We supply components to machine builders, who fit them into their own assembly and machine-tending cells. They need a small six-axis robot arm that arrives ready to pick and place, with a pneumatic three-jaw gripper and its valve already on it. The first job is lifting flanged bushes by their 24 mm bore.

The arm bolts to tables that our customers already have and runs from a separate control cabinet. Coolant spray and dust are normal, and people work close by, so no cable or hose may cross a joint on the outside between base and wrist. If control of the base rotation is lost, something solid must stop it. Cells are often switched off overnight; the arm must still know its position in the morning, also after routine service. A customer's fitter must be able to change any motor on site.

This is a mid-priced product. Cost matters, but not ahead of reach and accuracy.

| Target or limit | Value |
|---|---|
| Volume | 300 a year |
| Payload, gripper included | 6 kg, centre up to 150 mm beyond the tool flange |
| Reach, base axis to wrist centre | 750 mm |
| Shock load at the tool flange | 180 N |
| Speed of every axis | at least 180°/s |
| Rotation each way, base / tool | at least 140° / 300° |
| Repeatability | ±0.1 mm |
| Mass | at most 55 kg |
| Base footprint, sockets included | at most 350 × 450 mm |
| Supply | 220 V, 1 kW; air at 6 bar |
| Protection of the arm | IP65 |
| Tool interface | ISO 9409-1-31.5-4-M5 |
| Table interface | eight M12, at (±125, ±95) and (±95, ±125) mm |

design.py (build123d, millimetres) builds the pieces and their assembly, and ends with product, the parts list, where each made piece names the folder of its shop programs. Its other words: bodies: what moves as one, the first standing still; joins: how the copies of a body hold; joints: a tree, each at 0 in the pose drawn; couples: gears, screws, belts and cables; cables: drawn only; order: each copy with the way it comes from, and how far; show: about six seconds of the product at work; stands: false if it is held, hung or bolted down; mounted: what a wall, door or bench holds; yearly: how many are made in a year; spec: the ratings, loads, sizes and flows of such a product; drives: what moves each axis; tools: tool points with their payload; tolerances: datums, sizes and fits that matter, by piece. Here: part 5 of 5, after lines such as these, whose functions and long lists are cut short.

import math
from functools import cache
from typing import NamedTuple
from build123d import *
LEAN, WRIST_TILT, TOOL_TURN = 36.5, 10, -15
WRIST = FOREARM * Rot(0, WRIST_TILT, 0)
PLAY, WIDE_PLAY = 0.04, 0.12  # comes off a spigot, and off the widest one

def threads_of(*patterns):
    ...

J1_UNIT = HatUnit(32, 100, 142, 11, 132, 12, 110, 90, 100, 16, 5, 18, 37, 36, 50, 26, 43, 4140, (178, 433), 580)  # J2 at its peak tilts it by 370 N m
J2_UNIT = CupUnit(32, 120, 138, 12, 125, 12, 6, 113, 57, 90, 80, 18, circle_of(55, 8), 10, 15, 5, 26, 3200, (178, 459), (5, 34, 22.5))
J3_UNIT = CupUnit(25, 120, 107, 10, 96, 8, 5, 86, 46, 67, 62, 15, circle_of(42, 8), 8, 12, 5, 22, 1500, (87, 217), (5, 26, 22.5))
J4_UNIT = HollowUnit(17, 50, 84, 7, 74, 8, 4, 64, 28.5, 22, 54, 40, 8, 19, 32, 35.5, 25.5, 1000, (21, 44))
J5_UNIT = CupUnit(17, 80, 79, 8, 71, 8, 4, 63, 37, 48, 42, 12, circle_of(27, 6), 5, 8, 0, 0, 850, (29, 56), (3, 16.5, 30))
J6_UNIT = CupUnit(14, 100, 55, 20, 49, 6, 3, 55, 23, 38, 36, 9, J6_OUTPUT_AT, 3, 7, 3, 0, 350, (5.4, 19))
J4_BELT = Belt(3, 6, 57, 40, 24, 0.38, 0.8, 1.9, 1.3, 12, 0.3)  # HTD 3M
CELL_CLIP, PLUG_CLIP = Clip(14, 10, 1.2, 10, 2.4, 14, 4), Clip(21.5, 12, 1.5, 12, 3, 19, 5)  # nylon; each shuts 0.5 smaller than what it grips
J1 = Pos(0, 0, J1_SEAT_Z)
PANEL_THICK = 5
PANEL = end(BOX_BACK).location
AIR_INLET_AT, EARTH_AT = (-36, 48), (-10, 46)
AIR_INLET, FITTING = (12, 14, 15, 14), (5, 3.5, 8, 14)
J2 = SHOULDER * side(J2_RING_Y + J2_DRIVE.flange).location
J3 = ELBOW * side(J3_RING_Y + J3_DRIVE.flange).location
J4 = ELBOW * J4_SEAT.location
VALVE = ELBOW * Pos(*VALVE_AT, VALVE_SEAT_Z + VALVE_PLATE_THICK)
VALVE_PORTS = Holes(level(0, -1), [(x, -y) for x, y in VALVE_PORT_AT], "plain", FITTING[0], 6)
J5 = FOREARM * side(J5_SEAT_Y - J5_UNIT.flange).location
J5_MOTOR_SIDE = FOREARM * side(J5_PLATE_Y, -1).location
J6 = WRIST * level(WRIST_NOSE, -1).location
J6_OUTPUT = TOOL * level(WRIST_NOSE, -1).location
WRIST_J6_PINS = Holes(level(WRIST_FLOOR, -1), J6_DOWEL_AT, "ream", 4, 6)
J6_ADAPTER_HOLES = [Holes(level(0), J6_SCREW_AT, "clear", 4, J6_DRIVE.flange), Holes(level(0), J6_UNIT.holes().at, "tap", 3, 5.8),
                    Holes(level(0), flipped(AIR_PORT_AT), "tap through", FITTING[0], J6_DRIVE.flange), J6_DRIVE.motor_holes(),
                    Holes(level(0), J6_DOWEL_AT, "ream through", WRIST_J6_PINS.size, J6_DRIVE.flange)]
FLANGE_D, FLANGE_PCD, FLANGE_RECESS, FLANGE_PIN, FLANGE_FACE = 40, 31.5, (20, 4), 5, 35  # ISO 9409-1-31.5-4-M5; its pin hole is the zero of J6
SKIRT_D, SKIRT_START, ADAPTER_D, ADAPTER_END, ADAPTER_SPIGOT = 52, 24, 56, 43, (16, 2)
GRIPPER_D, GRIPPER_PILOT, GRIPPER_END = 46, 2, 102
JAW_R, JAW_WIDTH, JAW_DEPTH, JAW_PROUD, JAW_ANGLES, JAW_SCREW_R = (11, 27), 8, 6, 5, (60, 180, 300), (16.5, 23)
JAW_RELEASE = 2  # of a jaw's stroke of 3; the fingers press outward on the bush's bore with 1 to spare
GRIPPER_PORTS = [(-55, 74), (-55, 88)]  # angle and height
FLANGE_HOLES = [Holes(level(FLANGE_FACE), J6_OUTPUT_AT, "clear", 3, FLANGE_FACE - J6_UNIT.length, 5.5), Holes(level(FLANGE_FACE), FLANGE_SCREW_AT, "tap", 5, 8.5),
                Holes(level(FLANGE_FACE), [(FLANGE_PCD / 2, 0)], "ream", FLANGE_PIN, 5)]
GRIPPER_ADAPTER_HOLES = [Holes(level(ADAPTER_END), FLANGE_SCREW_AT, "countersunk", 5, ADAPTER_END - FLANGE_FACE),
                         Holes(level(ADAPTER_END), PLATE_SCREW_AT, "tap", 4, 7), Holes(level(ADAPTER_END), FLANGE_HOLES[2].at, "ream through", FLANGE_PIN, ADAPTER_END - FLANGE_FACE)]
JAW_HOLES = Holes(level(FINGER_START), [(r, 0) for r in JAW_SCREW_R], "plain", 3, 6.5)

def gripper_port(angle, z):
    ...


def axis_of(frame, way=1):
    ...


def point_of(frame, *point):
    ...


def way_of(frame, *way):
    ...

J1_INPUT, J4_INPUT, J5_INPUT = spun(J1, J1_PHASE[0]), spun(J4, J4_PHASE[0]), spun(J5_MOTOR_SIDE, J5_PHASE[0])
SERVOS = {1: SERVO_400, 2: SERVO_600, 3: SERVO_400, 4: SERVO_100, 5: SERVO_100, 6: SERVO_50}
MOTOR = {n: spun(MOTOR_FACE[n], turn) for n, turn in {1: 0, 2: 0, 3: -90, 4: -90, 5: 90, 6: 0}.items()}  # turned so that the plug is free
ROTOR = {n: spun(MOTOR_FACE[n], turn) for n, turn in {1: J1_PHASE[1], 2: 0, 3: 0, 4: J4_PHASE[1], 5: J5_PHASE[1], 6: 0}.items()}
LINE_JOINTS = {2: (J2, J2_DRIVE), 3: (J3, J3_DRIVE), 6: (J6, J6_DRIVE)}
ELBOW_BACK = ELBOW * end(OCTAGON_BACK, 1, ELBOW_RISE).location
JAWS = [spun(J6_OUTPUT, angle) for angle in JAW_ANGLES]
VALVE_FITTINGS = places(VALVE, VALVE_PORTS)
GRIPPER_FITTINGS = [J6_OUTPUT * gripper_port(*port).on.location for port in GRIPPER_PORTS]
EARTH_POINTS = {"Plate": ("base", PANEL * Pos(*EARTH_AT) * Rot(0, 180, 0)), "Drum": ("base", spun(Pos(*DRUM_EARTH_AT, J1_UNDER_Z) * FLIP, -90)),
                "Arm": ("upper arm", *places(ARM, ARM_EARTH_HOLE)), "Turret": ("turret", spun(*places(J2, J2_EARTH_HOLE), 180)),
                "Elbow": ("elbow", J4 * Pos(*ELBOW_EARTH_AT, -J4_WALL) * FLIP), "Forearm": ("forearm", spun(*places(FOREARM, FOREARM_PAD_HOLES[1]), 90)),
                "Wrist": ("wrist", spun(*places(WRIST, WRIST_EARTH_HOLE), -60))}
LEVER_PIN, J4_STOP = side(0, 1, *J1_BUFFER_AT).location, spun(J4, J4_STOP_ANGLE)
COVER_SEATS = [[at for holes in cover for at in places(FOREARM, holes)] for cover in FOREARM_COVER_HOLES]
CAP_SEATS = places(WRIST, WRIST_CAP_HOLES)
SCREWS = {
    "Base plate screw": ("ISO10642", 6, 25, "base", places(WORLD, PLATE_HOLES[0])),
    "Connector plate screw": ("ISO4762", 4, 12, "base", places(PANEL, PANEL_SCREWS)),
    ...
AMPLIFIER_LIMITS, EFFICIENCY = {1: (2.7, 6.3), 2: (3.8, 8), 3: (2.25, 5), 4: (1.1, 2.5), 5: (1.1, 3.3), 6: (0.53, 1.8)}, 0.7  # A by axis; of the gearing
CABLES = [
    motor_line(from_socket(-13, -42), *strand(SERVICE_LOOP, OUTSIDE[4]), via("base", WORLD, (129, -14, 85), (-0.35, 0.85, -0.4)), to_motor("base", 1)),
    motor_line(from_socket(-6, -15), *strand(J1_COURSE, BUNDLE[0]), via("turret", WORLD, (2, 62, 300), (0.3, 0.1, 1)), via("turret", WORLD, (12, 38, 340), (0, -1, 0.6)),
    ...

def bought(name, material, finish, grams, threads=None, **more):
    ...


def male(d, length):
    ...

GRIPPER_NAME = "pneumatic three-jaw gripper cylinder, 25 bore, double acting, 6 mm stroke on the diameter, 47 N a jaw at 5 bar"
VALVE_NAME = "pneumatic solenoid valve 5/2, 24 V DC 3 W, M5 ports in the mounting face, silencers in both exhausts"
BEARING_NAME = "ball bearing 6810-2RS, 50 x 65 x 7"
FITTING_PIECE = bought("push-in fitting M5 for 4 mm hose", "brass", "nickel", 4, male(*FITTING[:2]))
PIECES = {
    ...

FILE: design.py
    "Wrist bearing outer": bought(BEARING_NAME, "bearing steel", "bright steel", 29), "Wrist bearing inner": bought(BEARING_NAME, "bearing steel", "bright steel", 23),
    "Harness socket": bought("heavy-duty connector, bulkhead housing 24 B with a keyed 108-pin insert, 250 V 10 A, IP65", "aluminium", "grey paint", 310),
    "Forearm plug": bought("in-line circular connector, mated pair, keyed, 26 crimp contacts and a leading earth contact, 250 V 5 A, with strain relief", "PBT-GF30", "black plastic", 24),
    "Air inlet": bought("push-in bulkhead union M12x1 for 4 mm hose", "brass", "nickel", 22, male(*AIR_INLET[:2])),
    "Earth terminal": bought("ring terminal M4 for one or two cores of 1.5 mm2", "copper", "tin", 1),
    "Backup cell": bought("lithium cell ER14505, 3.6 V, primary, with lead and keyed plug", "steel", "purple plastic", 19),
    "Cell clip": bought(f"nylon P-clip {CELL_CLIP.d}", "PA6", "white plastic", 1, flexible=True),
    "Plug clip": bought(f"nylon P-clip {PLUG_CLIP.d}", "PA6", "white plastic", 2, flexible=True),
    "Harness saddle": bought("nylon cable saddle 12 x 15", "PA6", "white plastic", 1.2),
    "Grommet": bought("rubber grommet for an 8 mm hole and a 3 mm lead", "rubber", "grey rubber", 0.4),
    "Valve body": bought(VALVE_NAME, "aluminium", "white paint", 80, threads_of(VALVE_PORTS)), "Valve coil": bought(VALVE_NAME, "PA6", "white plastic", 55),
    "Valve fitting": FITTING_PIECE, "Wrist fitting": FITTING_PIECE, "Gripper fitting": FITTING_PIECE,
    "Gripper body": bought(GRIPPER_NAME, "aluminium", "grey steel", 150, threads_of(*[gripper_port(*port) for port in GRIPPER_PORTS])),
    "Gripper jaw": bought(GRIPPER_NAME, "steel", "blackened steel", 11, threads_of(JAW_HOLES)),
    "Workpiece": bought("flanged bush 48 x 24 x 41, the work", "acrylic", "clear", 66, prop=True),
}


def one(*names):
    return [name if name[-1].isdigit() and "-" in name[-3:] else f"{name}-1" for name in names]


def many(name, count=None):
    return [f"{name}-{k + 1}" for k in range(count or len(SCREWS[name][4]))]


def stator(n):
    return one(f"J{n} motor", f"J{n} brake", f"J{n} encoder")


LIMITERS = many("Compression limiter", sum(map(len, (*COVER_SEATS, CAP_SEATS))))
COVER_LIMITERS = {"Side cover-1": LIMITERS[:8], "Side cover-2": LIMITERS[8:16], "Wrist cap-1": LIMITERS[16:]}
TERMINALS = dict(zip(EARTH_POINTS, many("Earth terminal", len(EARTH_POINTS))))
BODIES = {
    "base": one("Base plate", "Base drum"),
    "turret": one("Turret", "J1 reducer output", "J1 output flange", "J1 stop", "J1 cable sleeve", "Turret dowel", "Shoulder cap", "Shoulder cap O-ring", "J2 adapter",
                  "Adapter dowel-1", "J2 O-ring", "J2 reducer housing", "J2 liner", "J2 face seal", "Turret standoff", "Large clip-2") + stator(2),
    "upper arm": one("Upper arm", "J2 reducer output", "J3 reducer output", "J2 arm liner", "J3 arm liner", "Arm gasket", "Arm cover")
    + many("Hub dowel", 2) + many("Harness saddle", 2) + many("Hub plug", 2) + many("Plug ring", 2),
    "elbow": one("Elbow housing", "Elbow cap", "Elbow cap O-ring", "J3 adapter", "Adapter dowel-2", "J3 O-ring", "J3 reducer housing", "J3 liner", "Elbow face seal", "Rear gasket",
                 "Rear cover", "Valve plate", "Valve body", "Valve coil", "Valve gasket", "Grommet", "J4 reducer housing", "Collar dowel", "J4 stop shoe", "J4 belt",
                 "J4 motor plate", "J4 eccentric", "Clip standoff-2", "Plug clip", "Plug clip washer", "Forearm plug")
    + stator(3) + stator(4) + many("Valve fitting", 3) + many("J4 standoff", 4) + many("J4 buffer", 2),
    "forearm": one("Forearm", "J4 reducer output", "J4 output dowel", "J4 output flange", "J4 stop pin", "J4 face seal", "J4 cable sleeve", "Forearm dowel", "J5 reducer housing",
                   "J5 belt", "J5 motor plate", "Wrist bearing outer", "Small clip", "Blanking plug")
    + stator(5) + many("Side cover", 2) + COVER_LIMITERS["Side cover-1"] + COVER_LIMITERS["Side cover-2"],
    "wrist": one("Wrist body", "J5 reducer output", "J5 output dowel", "Wrist bearing inner", "Wrist stub", "Wrist cap", "J6 adapter", "J6 reducer housing")
    + stator(6) + many("J6 dowel", 2) + many("Wrist fitting", 4) + COVER_LIMITERS["Wrist cap-1"],
    "flange": one("Tool flange", "J6 reducer output", "Tool dowel", "Gripper adapter", "Gripper plate", "Gripper body", "Workpiece") + many("Gripper fitting", 2),
    **{f"jaw {k}": [f"Gripper jaw-{k}", f"Finger-{k}"] for k in (1, 2, 3)},
    "J1 input": one("J1 reducer input", "J1 hollow pulley"), "J1 rotor": one("J1 rotor", "Large key-1", "J1 motor pulley"),
    "J2 rotor": one("J2 rotor", "Large key-2", "J2 wave generator", "Shaft sleeve-1", "Retaining washer-1"),
    "J3 rotor": one("J3 rotor", "Large key-3", "J3 wave generator", "Shaft sleeve-2", "Retaining washer-2"),
    "J4 input": one("J4 reducer input", "J4 hollow pulley"), "J4 rotor": one("J4 rotor", "Small key-1", "Small pulley-1"),
    "J5 input": one("J5 reducer input", "Small key-4", "Small pulley-3"), "J5 rotor": one("J5 rotor", "Small key-2", "Small pulley-2"),
    "J6 rotor": one("J6 rotor", "Small key-3", "J6 wave generator", "J6 shaft sleeve", "J6 retaining washer"),
}
for screw_name, (_, _, _, screw_body, _) in SCREWS.items():
    BODIES[screw_body] += many(screw_name)
for earth_name, (earth_body, _) in EARTH_POINTS.items():
    BODIES[earth_body].append(TERMINALS[earth_name])


def hinge(name, on, moves, frame, travel=None):
    return {"name": name, "type": "hinge", "on": on, "moves": moves, "at": point_of(frame, 0, 0, 0), "axis": axis_of(frame), **({"range": travel} if travel else {})}


def gearing(follower, n, ratio, driver):
    return {"follows": follower, "drive": f"J{n}", "ratio": ratio, "between": one(f"J{n} {driver}", f"J{n} reducer output"), "unit": True}


def drive(n, ratio, speed):
    motor, (steady, peak) = SERVOS[n], AMPLIFIER_LIMITS[n]
    per_amp = motor.torque / motor.amps * ratio * EFFICIENCY
    return {"joint": f"J{n}", "by": one(f"J{n} motor", f"J{n} rotor"), "rated": round(steady * per_amp, 1), "peak": round(peak * per_amp, 1), "speed": speed, "brake": True}


def put(names, frame, travel, way=1):
    """A step along a frame's z."""
    return {"put": one(names) if isinstance(names, str) and names[0] != "@" else [names] if isinstance(names, str) else names, "from": axis_of(frame, way), "travel": travel}


def drive_in(name, travel=None):
    _, _, length, _, spots = SCREWS[name]
    return put(many(name), spots[0], travel or length + 5)


def first(*names):
    return {"put": one(*names)}


def servo_copies(n):
    return {"put": stator(n) + one(f"J{n} rotor")}


def key_in(name, frame):
    return {"put": [name], "from": way_of(frame, 1, 0, 0), "travel": 6}


def line_drive(n, key, sleeve, washer, before, after):
    """Adapter, wave generator and reducer are built onto the motor on the bench."""
    frame, _ = LINE_JOINTS[n]
    return {"group": f"J{n} drive", "steps": [
        servo_copies(n), put(sleeve, frame, 35), key_in(key, frame), put(f"J{n} adapter", frame, 35), drive_in(f"J{n} motor screw"), *before,
        put(f"J{n} wave generator", frame, 25), put(washer, frame, 10), drive_in(f"J{n} end screw"),
        put(one(f"J{n} reducer housing", f"J{n} reducer output"), frame, 30), *after]}


def earth(name, travel):
    return [put(TERMINALS[name], EARTH_POINTS[name][1], travel), drive_in(f"{name} earth screw", travel + 10)]


def sleeved(cover, frame, way=1):
    return {"group": cover, "steps": [first(cover), put(COVER_LIMITERS[cover], frame, 25, way)]}


def belt_motor(n, key, pulley):
    return {"group": f"J{n} motor group", "steps": [servo_copies(n), put(f"J{n} motor plate", MOTOR[n], 35), drive_in(f"J{n} motor screw"), key_in(key, ROTOR[n]),
                                                    put(pulley, MOTOR[n], 30), drive_in(f"J{n} set screw")]}


def wound(name):
    """The endless belt is slipped over its pulleys while the motor plate is loose, and tightened by sliding the plate"""
    return {"put": one(name), "in_place": "wound"}


# The harness is laid as the links go on, and each clip is tightened at its step. With its contacts crimped but loose it goes through the turret's window and
# clip and down the J1 sleeve before the turret is set on, and through the gaps in the upper arm's tubes. The J2 and J3 loops are tied up and laid into the open
# liners before the next link closes them. J6 is plugged before its drive goes into the wrist. The forearm's lines and earth lead go up the J4 sleeve with loose
# contacts too; last of all the contacts clip into the forearm plug and the socket's insert. A new belt passes over the parted plug and the two hoses, pulled from
# the valve (J4), or over the insert (J1)
ORDER = [
    first("Base drum"), put("Deck dowel", J1, 45), put("J1 lip seal", J1, 15),
    {"group": "turret group", "steps": [
        first("J1 reducer housing", "J1 reducer output", "J1 reducer input"),
        {"group": "J1 flange group", "steps": [first("J1 output flange"), put("Turret dowel", J1, 20)]},
        put("@J1 flange group", J1, 20), put("J1 cable sleeve", J1, 100), drive_in("J1 sleeve screw"),
        put("Turret standoff", J1, 15), put("Large clip-2", J1, 10), drive_in("Turret clip screw"), put("Turret", J1, 70), drive_in("Turret screw"),
        put("J1 stop", J1, 55, -1), drive_in("J1 stop screw", 50)]},
    put("@turret group", J1, 100), drive_in("J1 reducer screw"), put("J1 hollow pulley", J1, 170, -1), drive_in("J1 pulley screw"), put(many("J1 standoff", 4), J1, 190, -1),
    belt_motor(1, "Large key-1", "J1 motor pulley"), {"put": ["@J1 motor group"], "path": [[38, 0, 0], [0, 0, 6], [10, 0, 0], [0, 0, 11], [120, 0, 0]]},
    wound("J1 belt"), drive_in("J1 motor plate screw"),
    put("Clip standoff-1", J1, 190, -1), put("Large clip-1", J1, 100, -1), drive_in("Drum clip screw"), *earth("Drum", 180),
    {"group": "stop lever", "steps": [first("J1 stop lever"), put("Buffer pin", LEVER_PIN, 50), put("J1 buffer-1", LEVER_PIN, 40), put("J1 buffer-2", LEVER_PIN, 40, -1)]},
    put("@stop lever", J1, 200, -1), put(many("Base dowel", 2), J1, 20, -1), put("Base plate", J1, 20, -1), drive_in("Base plate screw"),
    line_drive(2, "Large key-2", "Shaft sleeve-1", "Retaining washer-1", [put("J2 O-ring", J2, 35), put("Adapter dowel-1", J2, 35)], [drive_in("J2 tie screw"), *earth("Turret", 10)]),
    put("@J2 drive", J2, 220), drive_in("J2 reducer screw", 70), put("J2 liner", J2, 50), put("J2 face seal", J2, 25),
    {"group": "arm", "steps": [first("Upper arm"), put(many("Hub dowel", 2), J2, 30, -1), put(one("J2 arm liner", "J3 arm liner"), J2, 65, -1)]},
    put("@arm", J2, 30), drive_in("J2 output screw", 60),
    {"group": "elbow group", "steps": [
        first("Elbow housing"), put("Collar dowel", J4, 45), put(many("J4 buffer", 2), J4, 35), put("J4 stop shoe", J4, 35),
        line_drive(3, "Large key-3", "Shaft sleeve-2", "Retaining washer-2", [put("J3 O-ring", J3, 35), put("Adapter dowel-2", J3, 35)], [drive_in("J3 tie screw")]),
        put("@J3 drive", J3, 165), drive_in("J3 reducer screw", 60), put("J3 liner", J3, 60), put("Elbow face seal", J3, 35)]},
    put("@elbow group", J3, 40, -1), drive_in("J3 output screw", 90),
    {"group": "forearm group", "steps": [
        first("Forearm"), {"group": "wrist", "steps": [first("Wrist body"), put("J5 output dowel", J5, 20, -1)]}, {"put": ["@wrist"], "from": [-1, 0, 0], "travel": 120},
        put(one("J5 reducer housing", "J5 reducer output", "J5 reducer input"), J5, 45, -1), drive_in("J5 reducer screw"),
        {"put": many("J5 output screw"), "path": [[0, 15, 0], [80 * v for v in axis_of(WRIST)]]},
        {"group": "stub", "steps": [first("Wrist stub"), put(one("Wrist bearing outer", "Wrist bearing inner"), J5, 20, -1)]}, put("@stub", J5, 35), drive_in("Stub screw"),
        key_in("Small key-4", J5_INPUT), put("Small pulley-3", J5, 20, -1), drive_in("J5 input set screw"),
        belt_motor(5, "Small key-2", "Small pulley-2"), put("@J5 motor group", J5, 120, -1), wound("J5 belt"), drive_in("J5 motor plate screw"),
        line_drive(6, "Small key-3", "J6 shaft sleeve", "J6 retaining washer",
                   [put(many("J6 dowel", 2), J6, 20), put(many("Wrist fitting", 4)[:2], J6, 10, -1), put(many("Wrist fitting", 4)[2:], J6, 10)], []),
        put("@J6 drive", J6, 140), drive_in("J6 reducer screw"), drive_in("J6 adapter screw"),
        {"group": "tool flange group", "steps": [first("Tool flange"), put("Tool dowel", J6, 10)]},
        put("@tool flange group", J6, 15), drive_in("Tool flange screw"), *earth("Wrist", 10),
        put("Small clip", J5, 15), drive_in("Cheek clip screw"), *earth("Forearm", 15), put("Blanking plug", J5, 10),
        {"group": "J4 unit", "steps": [
            first("J4 reducer housing", "J4 reducer output", "J4 reducer input"),
            {"group": "J4 flange group", "steps": [first("J4 output flange"), put(one("J4 output dowel", "J4 stop pin"), J4, 15, -1),
                                                   put("Forearm dowel", J4, 10), put("J4 face seal", J4, 10)]},
            put("@J4 flange group", J4, 20), drive_in("J4 output screw"), put("J4 cable sleeve", J4, 95), drive_in("J4 sleeve screw")]},
        put("@J4 unit", J4, 20, -1), drive_in("Forearm screw")]},
    put("@forearm group", J4, 95), drive_in("J4 reducer screw"), *earth("Elbow", 200),
    put("J4 hollow pulley", J4, 180, -1), drive_in("J4 pulley screw"), put(many("J4 standoff", 4), J4, 205, -1),
    belt_motor(4, "Small key-1", "Small pulley-1"), {"put": ["@J4 motor group"], "path": [[0, 0, 1.5], [20, 0, 0], [0, 0, 11.5], [160, 0, 0]]},
    wound("J4 belt"), put("J4 eccentric", J4, 170, -1), drive_in("J4 eccentric screw"), drive_in("J4 motor plate screw"),
    put("Clip standoff-2", J4, 150, -1), {"group": "plug", "steps": [first("Plug clip"), {"put": one("Forearm plug"), "from": [0, 0, 1], "travel": 35}]}, put("@plug", J4, 70, -1),
    put("Plug clip washer", J4, 60, -1), drive_in("Elbow clip screw"),
    put("Grommet", VALVE, 12), put("Valve plate", VALVE, 10), put("Valve gasket", VALVE, 10),
    {"group": "valve", "steps": [first("Valve body", "Valve coil"), put(many("Valve fitting", 3), VALVE, 10, -1)]}, put("@valve", VALVE, 25), drive_in("Valve screw"),
    put(many("Harness saddle", 2), J2, 45), drive_in("Saddle screw", 50), *earth("Arm", 45),
    put(many("Plug ring", 2), J2, 65), put(many("Hub plug", 2), J2, 80),
    {"group": "panel", "steps": [
        first("Connector plate"), put("Harness socket", PANEL, 25), drive_in("Harness socket screw"), put("Air inlet", PANEL, 20), *earth("Plate", 10),
        put(many("Board standoff", 4), PANEL, 10, -1), put("Battery board", PANEL, 10, -1), drive_in("Board screw"),
        {"group": "cell", "steps": [first("Cell clip"), {"put": one("Backup cell"), "from": [0, -1, 0], "travel": 35}]}, put("@cell", PANEL, 20, -1),
        put("Cell clip washer", PANEL, 20, -1), drive_in("Cell clip screw")]},
    put("Connector gasket", PANEL, 10), put("@panel", PANEL, 30), drive_in("Connector plate screw"),
    {"group": "shoulder cap", "steps": [first("Shoulder cap"), put("Shoulder cap O-ring", J2, 10)]}, put("@shoulder cap", J2, 20, -1), drive_in("Shoulder cap screw", 50),
    {"group": "elbow cap", "steps": [first("Elbow cap"), put("Elbow cap O-ring", J3, 10)]}, put("@elbow cap", J3, 45, -1), drive_in("Elbow cap screw", 50),
    put("Arm gasket", J2, 10), put("Arm cover", J2, 10), drive_in("Arm cover screw"),
    put("Rear gasket", ELBOW_BACK, 40), put("Rear cover", ELBOW_BACK, 40), drive_in("Rear cover screw"),
    sleeved("Side cover-1", J5, -1), put("@Side cover-1", J5, 40, -1), drive_in("Near cover screw", 25),
    sleeved("Side cover-2", J5), put("@Side cover-2", J5, 40), drive_in("Far cover screw", 25),
    sleeved("Wrist cap-1", WRIST), put("@Wrist cap-1", WRIST, 20), drive_in("Wrist cap screw", 30),
    put("Gripper adapter", J6, 20), drive_in("Gripper adapter screw"), put("Gripper plate", J6, 10), drive_in("Gripper plate screw", 30),
    put(one("Gripper body") + many("Gripper jaw", 3), J6, 10), drive_in("Gripper screw", 55), put(many("Gripper fitting", 2), GRIPPER_FITTINGS[0], 10),
    put(many("Finger", 3), J6, 10), *[drive_in(f"Finger {k} screw") for k in (1, 2, 3)], put("Workpiece", J6, 30),
]

DOWEL_POSITION = 0.02  # diameter of the zone that a dowel hole's axis lies in


def close_holes(holes, *pilots):
    """Dowel holes, each by a point on its axis, and the pilots that go with them, each by a point on its skin."""
    return {"features": [*[{"at": point_of(holes.on.location, *at, -holes.depth / 2), "d": holes.size, "position": DOWEL_POSITION} for at in holes.at],
                         *[{"at": list(at), "position": DOWEL_POSITION} for at in pilots]]}


product = {
    "name": "T750 six-axis robot arm",
    "yearly": 300,
    "pieces": PIECES,
    "bodies": BODIES,
    # Screws in metal parts are set with threadlocker, which also seals those that pass a wall; the earth screws and those of the ABS covers get none.
    # Machined joints without an O-ring or gasket get flange sealant, and the side covers and the wrist cap a bead formed in place; neither is drawn
    "joins": [
        # the round dowels are m6 in H7, driven in with retaining compound
        *[[dowel, *one(host), "press"] for host, dowels in (
            ("Base drum", many("Base dowel", 2) + one("Deck dowel")), ("J1 output flange", one("Turret dowel")),
            ("J2 adapter", ["Adapter dowel-1"]), ("J3 adapter", ["Adapter dowel-2"]),
            ("Upper arm", many("Hub dowel", 2)), ("Elbow housing", one("Collar dowel")), ("J4 output flange", one("J4 output dowel", "Forearm dowel", "J4 stop pin")),
            ("Wrist body", one("J5 output dowel")), ("J6 adapter", many("J6 dowel", 2)), ("Tool flange", one("Tool dowel"))) for dowel in dowels],
        *[[*one(a, b), "press"] for a, b in (("J1 lip seal", "Base drum"), ("Buffer pin", "J1 stop lever"), ("J2 face seal", "J2 liner"), ("Elbow face seal", "J3 liner"),
                                             ("J4 face seal", "J4 output flange"), ("Wrist bearing inner", "Wrist stub"), ("Grommet", "Elbow housing"), ("Blanking plug", "Forearm"))],
        *[[limiter, cover, "press"] for cover, limiters in COVER_LIMITERS.items() for limiter in limiters],
        [*one("Wrist bearing outer", "Forearm"), "glue"],  # retaining compound
        *[[*one(liner, link), "glue"]  # bedded in sealant
          for liner, link in (("J2 liner", "Turret"), ("J3 liner", "Elbow housing"), ("J2 arm liner", "Upper arm"), ("J3 arm liner", "Upper arm"))],
        *[[buffer, "Elbow housing-1", "glue"] for buffer in many("J4 buffer", 2)],
        [*one("Backup cell", "Cell clip"), "clamp"], [*one("Forearm plug", "Plug clip"), "clamp"],
    ],
    "joints": [  # the ranges are the controller's, which also keeps the links apart where two ranges together would let them meet
        hinge("J1", "base", "turret", J1, [-160, 160]),
        hinge("J2", "turret", "upper arm", J2, [-135 - LEAN, 85 - LEAN]),
        hinge("J3", "upper arm", "elbow", J3, [-20, 180]),  # at 184 the valve plate would meet the shoulder
        hinge("J4", "elbow", "forearm", J4, [-160, 160]),
        hinge("J5", "forearm", "wrist", J5, [-30 - WRIST_TILT, 210 - WRIST_TILT]),
        hinge("J6", "wrist", "flange", J6, [-360, 360]),
        *[{"name": f"jaw {k}", "type": "slide", "on": "flange", "moves": f"jaw {k}", "at": point_of(jaw, JAW_R[0], 0, GRIPPER_END), "axis": way_of(jaw, 1, 0, 0),
           "range": [-JAW_RELEASE, 0]} for k, jaw in enumerate(JAWS, 1)],
        hinge("J1 input", "base", "J1 input", J1), hinge("J4 input", "elbow", "J4 input", J4), hinge("J5 input", "forearm", "J5 input", J5_MOTOR_SIDE),
        *[hinge(f"J{n} rotor", on, f"J{n} rotor", MOTOR[n]) for n, on in enumerate(("base", "turret", "elbow", "elbow", "forearm", "wrist"), 1)],
    ],
    "couples": [
        gearing("J1 input", 1, -J1_UNIT.ratio, "reducer input"), gearing("J2 rotor", 2, -J2_UNIT.ratio, "wave generator"), gearing("J3 rotor", 3, J3_UNIT.ratio, "wave generator"),
        gearing("J4 input", 4, -J4_UNIT.ratio, "reducer input"), gearing("J5 input", 5, J5_UNIT.ratio, "reducer input"), gearing("J6 rotor", 6, -J6_UNIT.ratio, "wave generator"),
        *[{"follows": f"J{n} rotor", "drive": f"J{n} input", "between": one(motor, reducer), "belt": f"J{n} belt-1"}
          for n, motor, reducer in ((1, "J1 motor pulley", "J1 hollow pulley"), (4, "Small pulley-1", "J4 hollow pulley"), (5, "Small pulley-2", "Small pulley-3"))],
    ],
    # Rated and peak are what the amplifiers' limits give, and lie within the reducers' ratings; J2's limit also keeps the tilt on J1 down.
    "drives": [drive(1, J1_UNIT.ratio, 210), drive(2, J2_UNIT.ratio, 202), drive(3, J3_UNIT.ratio, 270), drive(4, J4_UNIT.ratio * J4_BELT.driven / J4_BELT.driver, 324),
               drive(5, J5_UNIT.ratio, 324), drive(6, J6_UNIT.ratio, 324),
               *[{"joint": f"jaw {k}", "by": ["Gripper body-1", f"Gripper jaw-{k}"], "rated": 47, "peak": 56, "speed": 50} for k in (1, 2, 3)]],
    "tools": [{"on": "Tool flange-1", "at": point_of(J6_OUTPUT, 0, 0, FLANGE_FACE), "payload_kg": 6}],
    "tolerances": {"Wrist body": close_holes(WRIST_J6_PINS), "J6 adapter": close_holes(J6_ADAPTER_HOLES[4]),
                   "Tool flange": close_holes(FLANGE_HOLES[2], (0, (FLANGE_D - PLAY) / 2, (SKIRT_START + FLANGE_FACE) / 2)),
                   "Gripper adapter": close_holes(GRIPPER_ADAPTER_HOLES[2], (0, FLANGE_D / 2, (SKIRT_START + FLANGE_FACE) / 2))},
    "cables": CABLES,
    "order": ORDER,
    "show": [
        {"move": {"J1": 80, "J2": -50, "J3": 35, "J5": 5, "J6": 90}, "seconds": 1.3},
        {"move": {"J2": -85, "J3": 50, "J5": 25}, "seconds": 0.8},
        {"move": {"J2": -45, "J3": 45, "J5": 0}, "seconds": 0.7},
        {"move": {"J1": -85, "J2": -40, "J3": 65, "J4": 90, "J5": 110, "J6": -120}, "seconds": 1.7},
        {"move": {"J4": -75, "J5": 40, "J6": 0}, "seconds": 0.9},
        {"move": {"J1": 0, "J2": 0, "J3": 0, "J4": 0, "J5": 0, "J6": 0}, "seconds": 1.2},
    ],
    "stands": False,
    "mounted": ["Base plate-1"],
    "spec": {"grams": 46000, "volts": 220, "watts": 1000, "ip": 65, "mates": [["Tool flange-1", "PCD 31.5"]],
             "loads": [{"on": "Tool flange-1", "newtons": 180, "way": [0, 0, -1], "at": point_of(J6_OUTPUT, 0, 0, FLANGE_FACE)}],  # the payload at 3 g
             "flows": [{"of": "air", "bar": 6, "in": point_of(PANEL, *AIR_INLET_AT, PANEL_THICK + 2), "out": point_of(VALVE_FITTINGS[0], 0, 0, 1), "bore": 2.5}]},
}
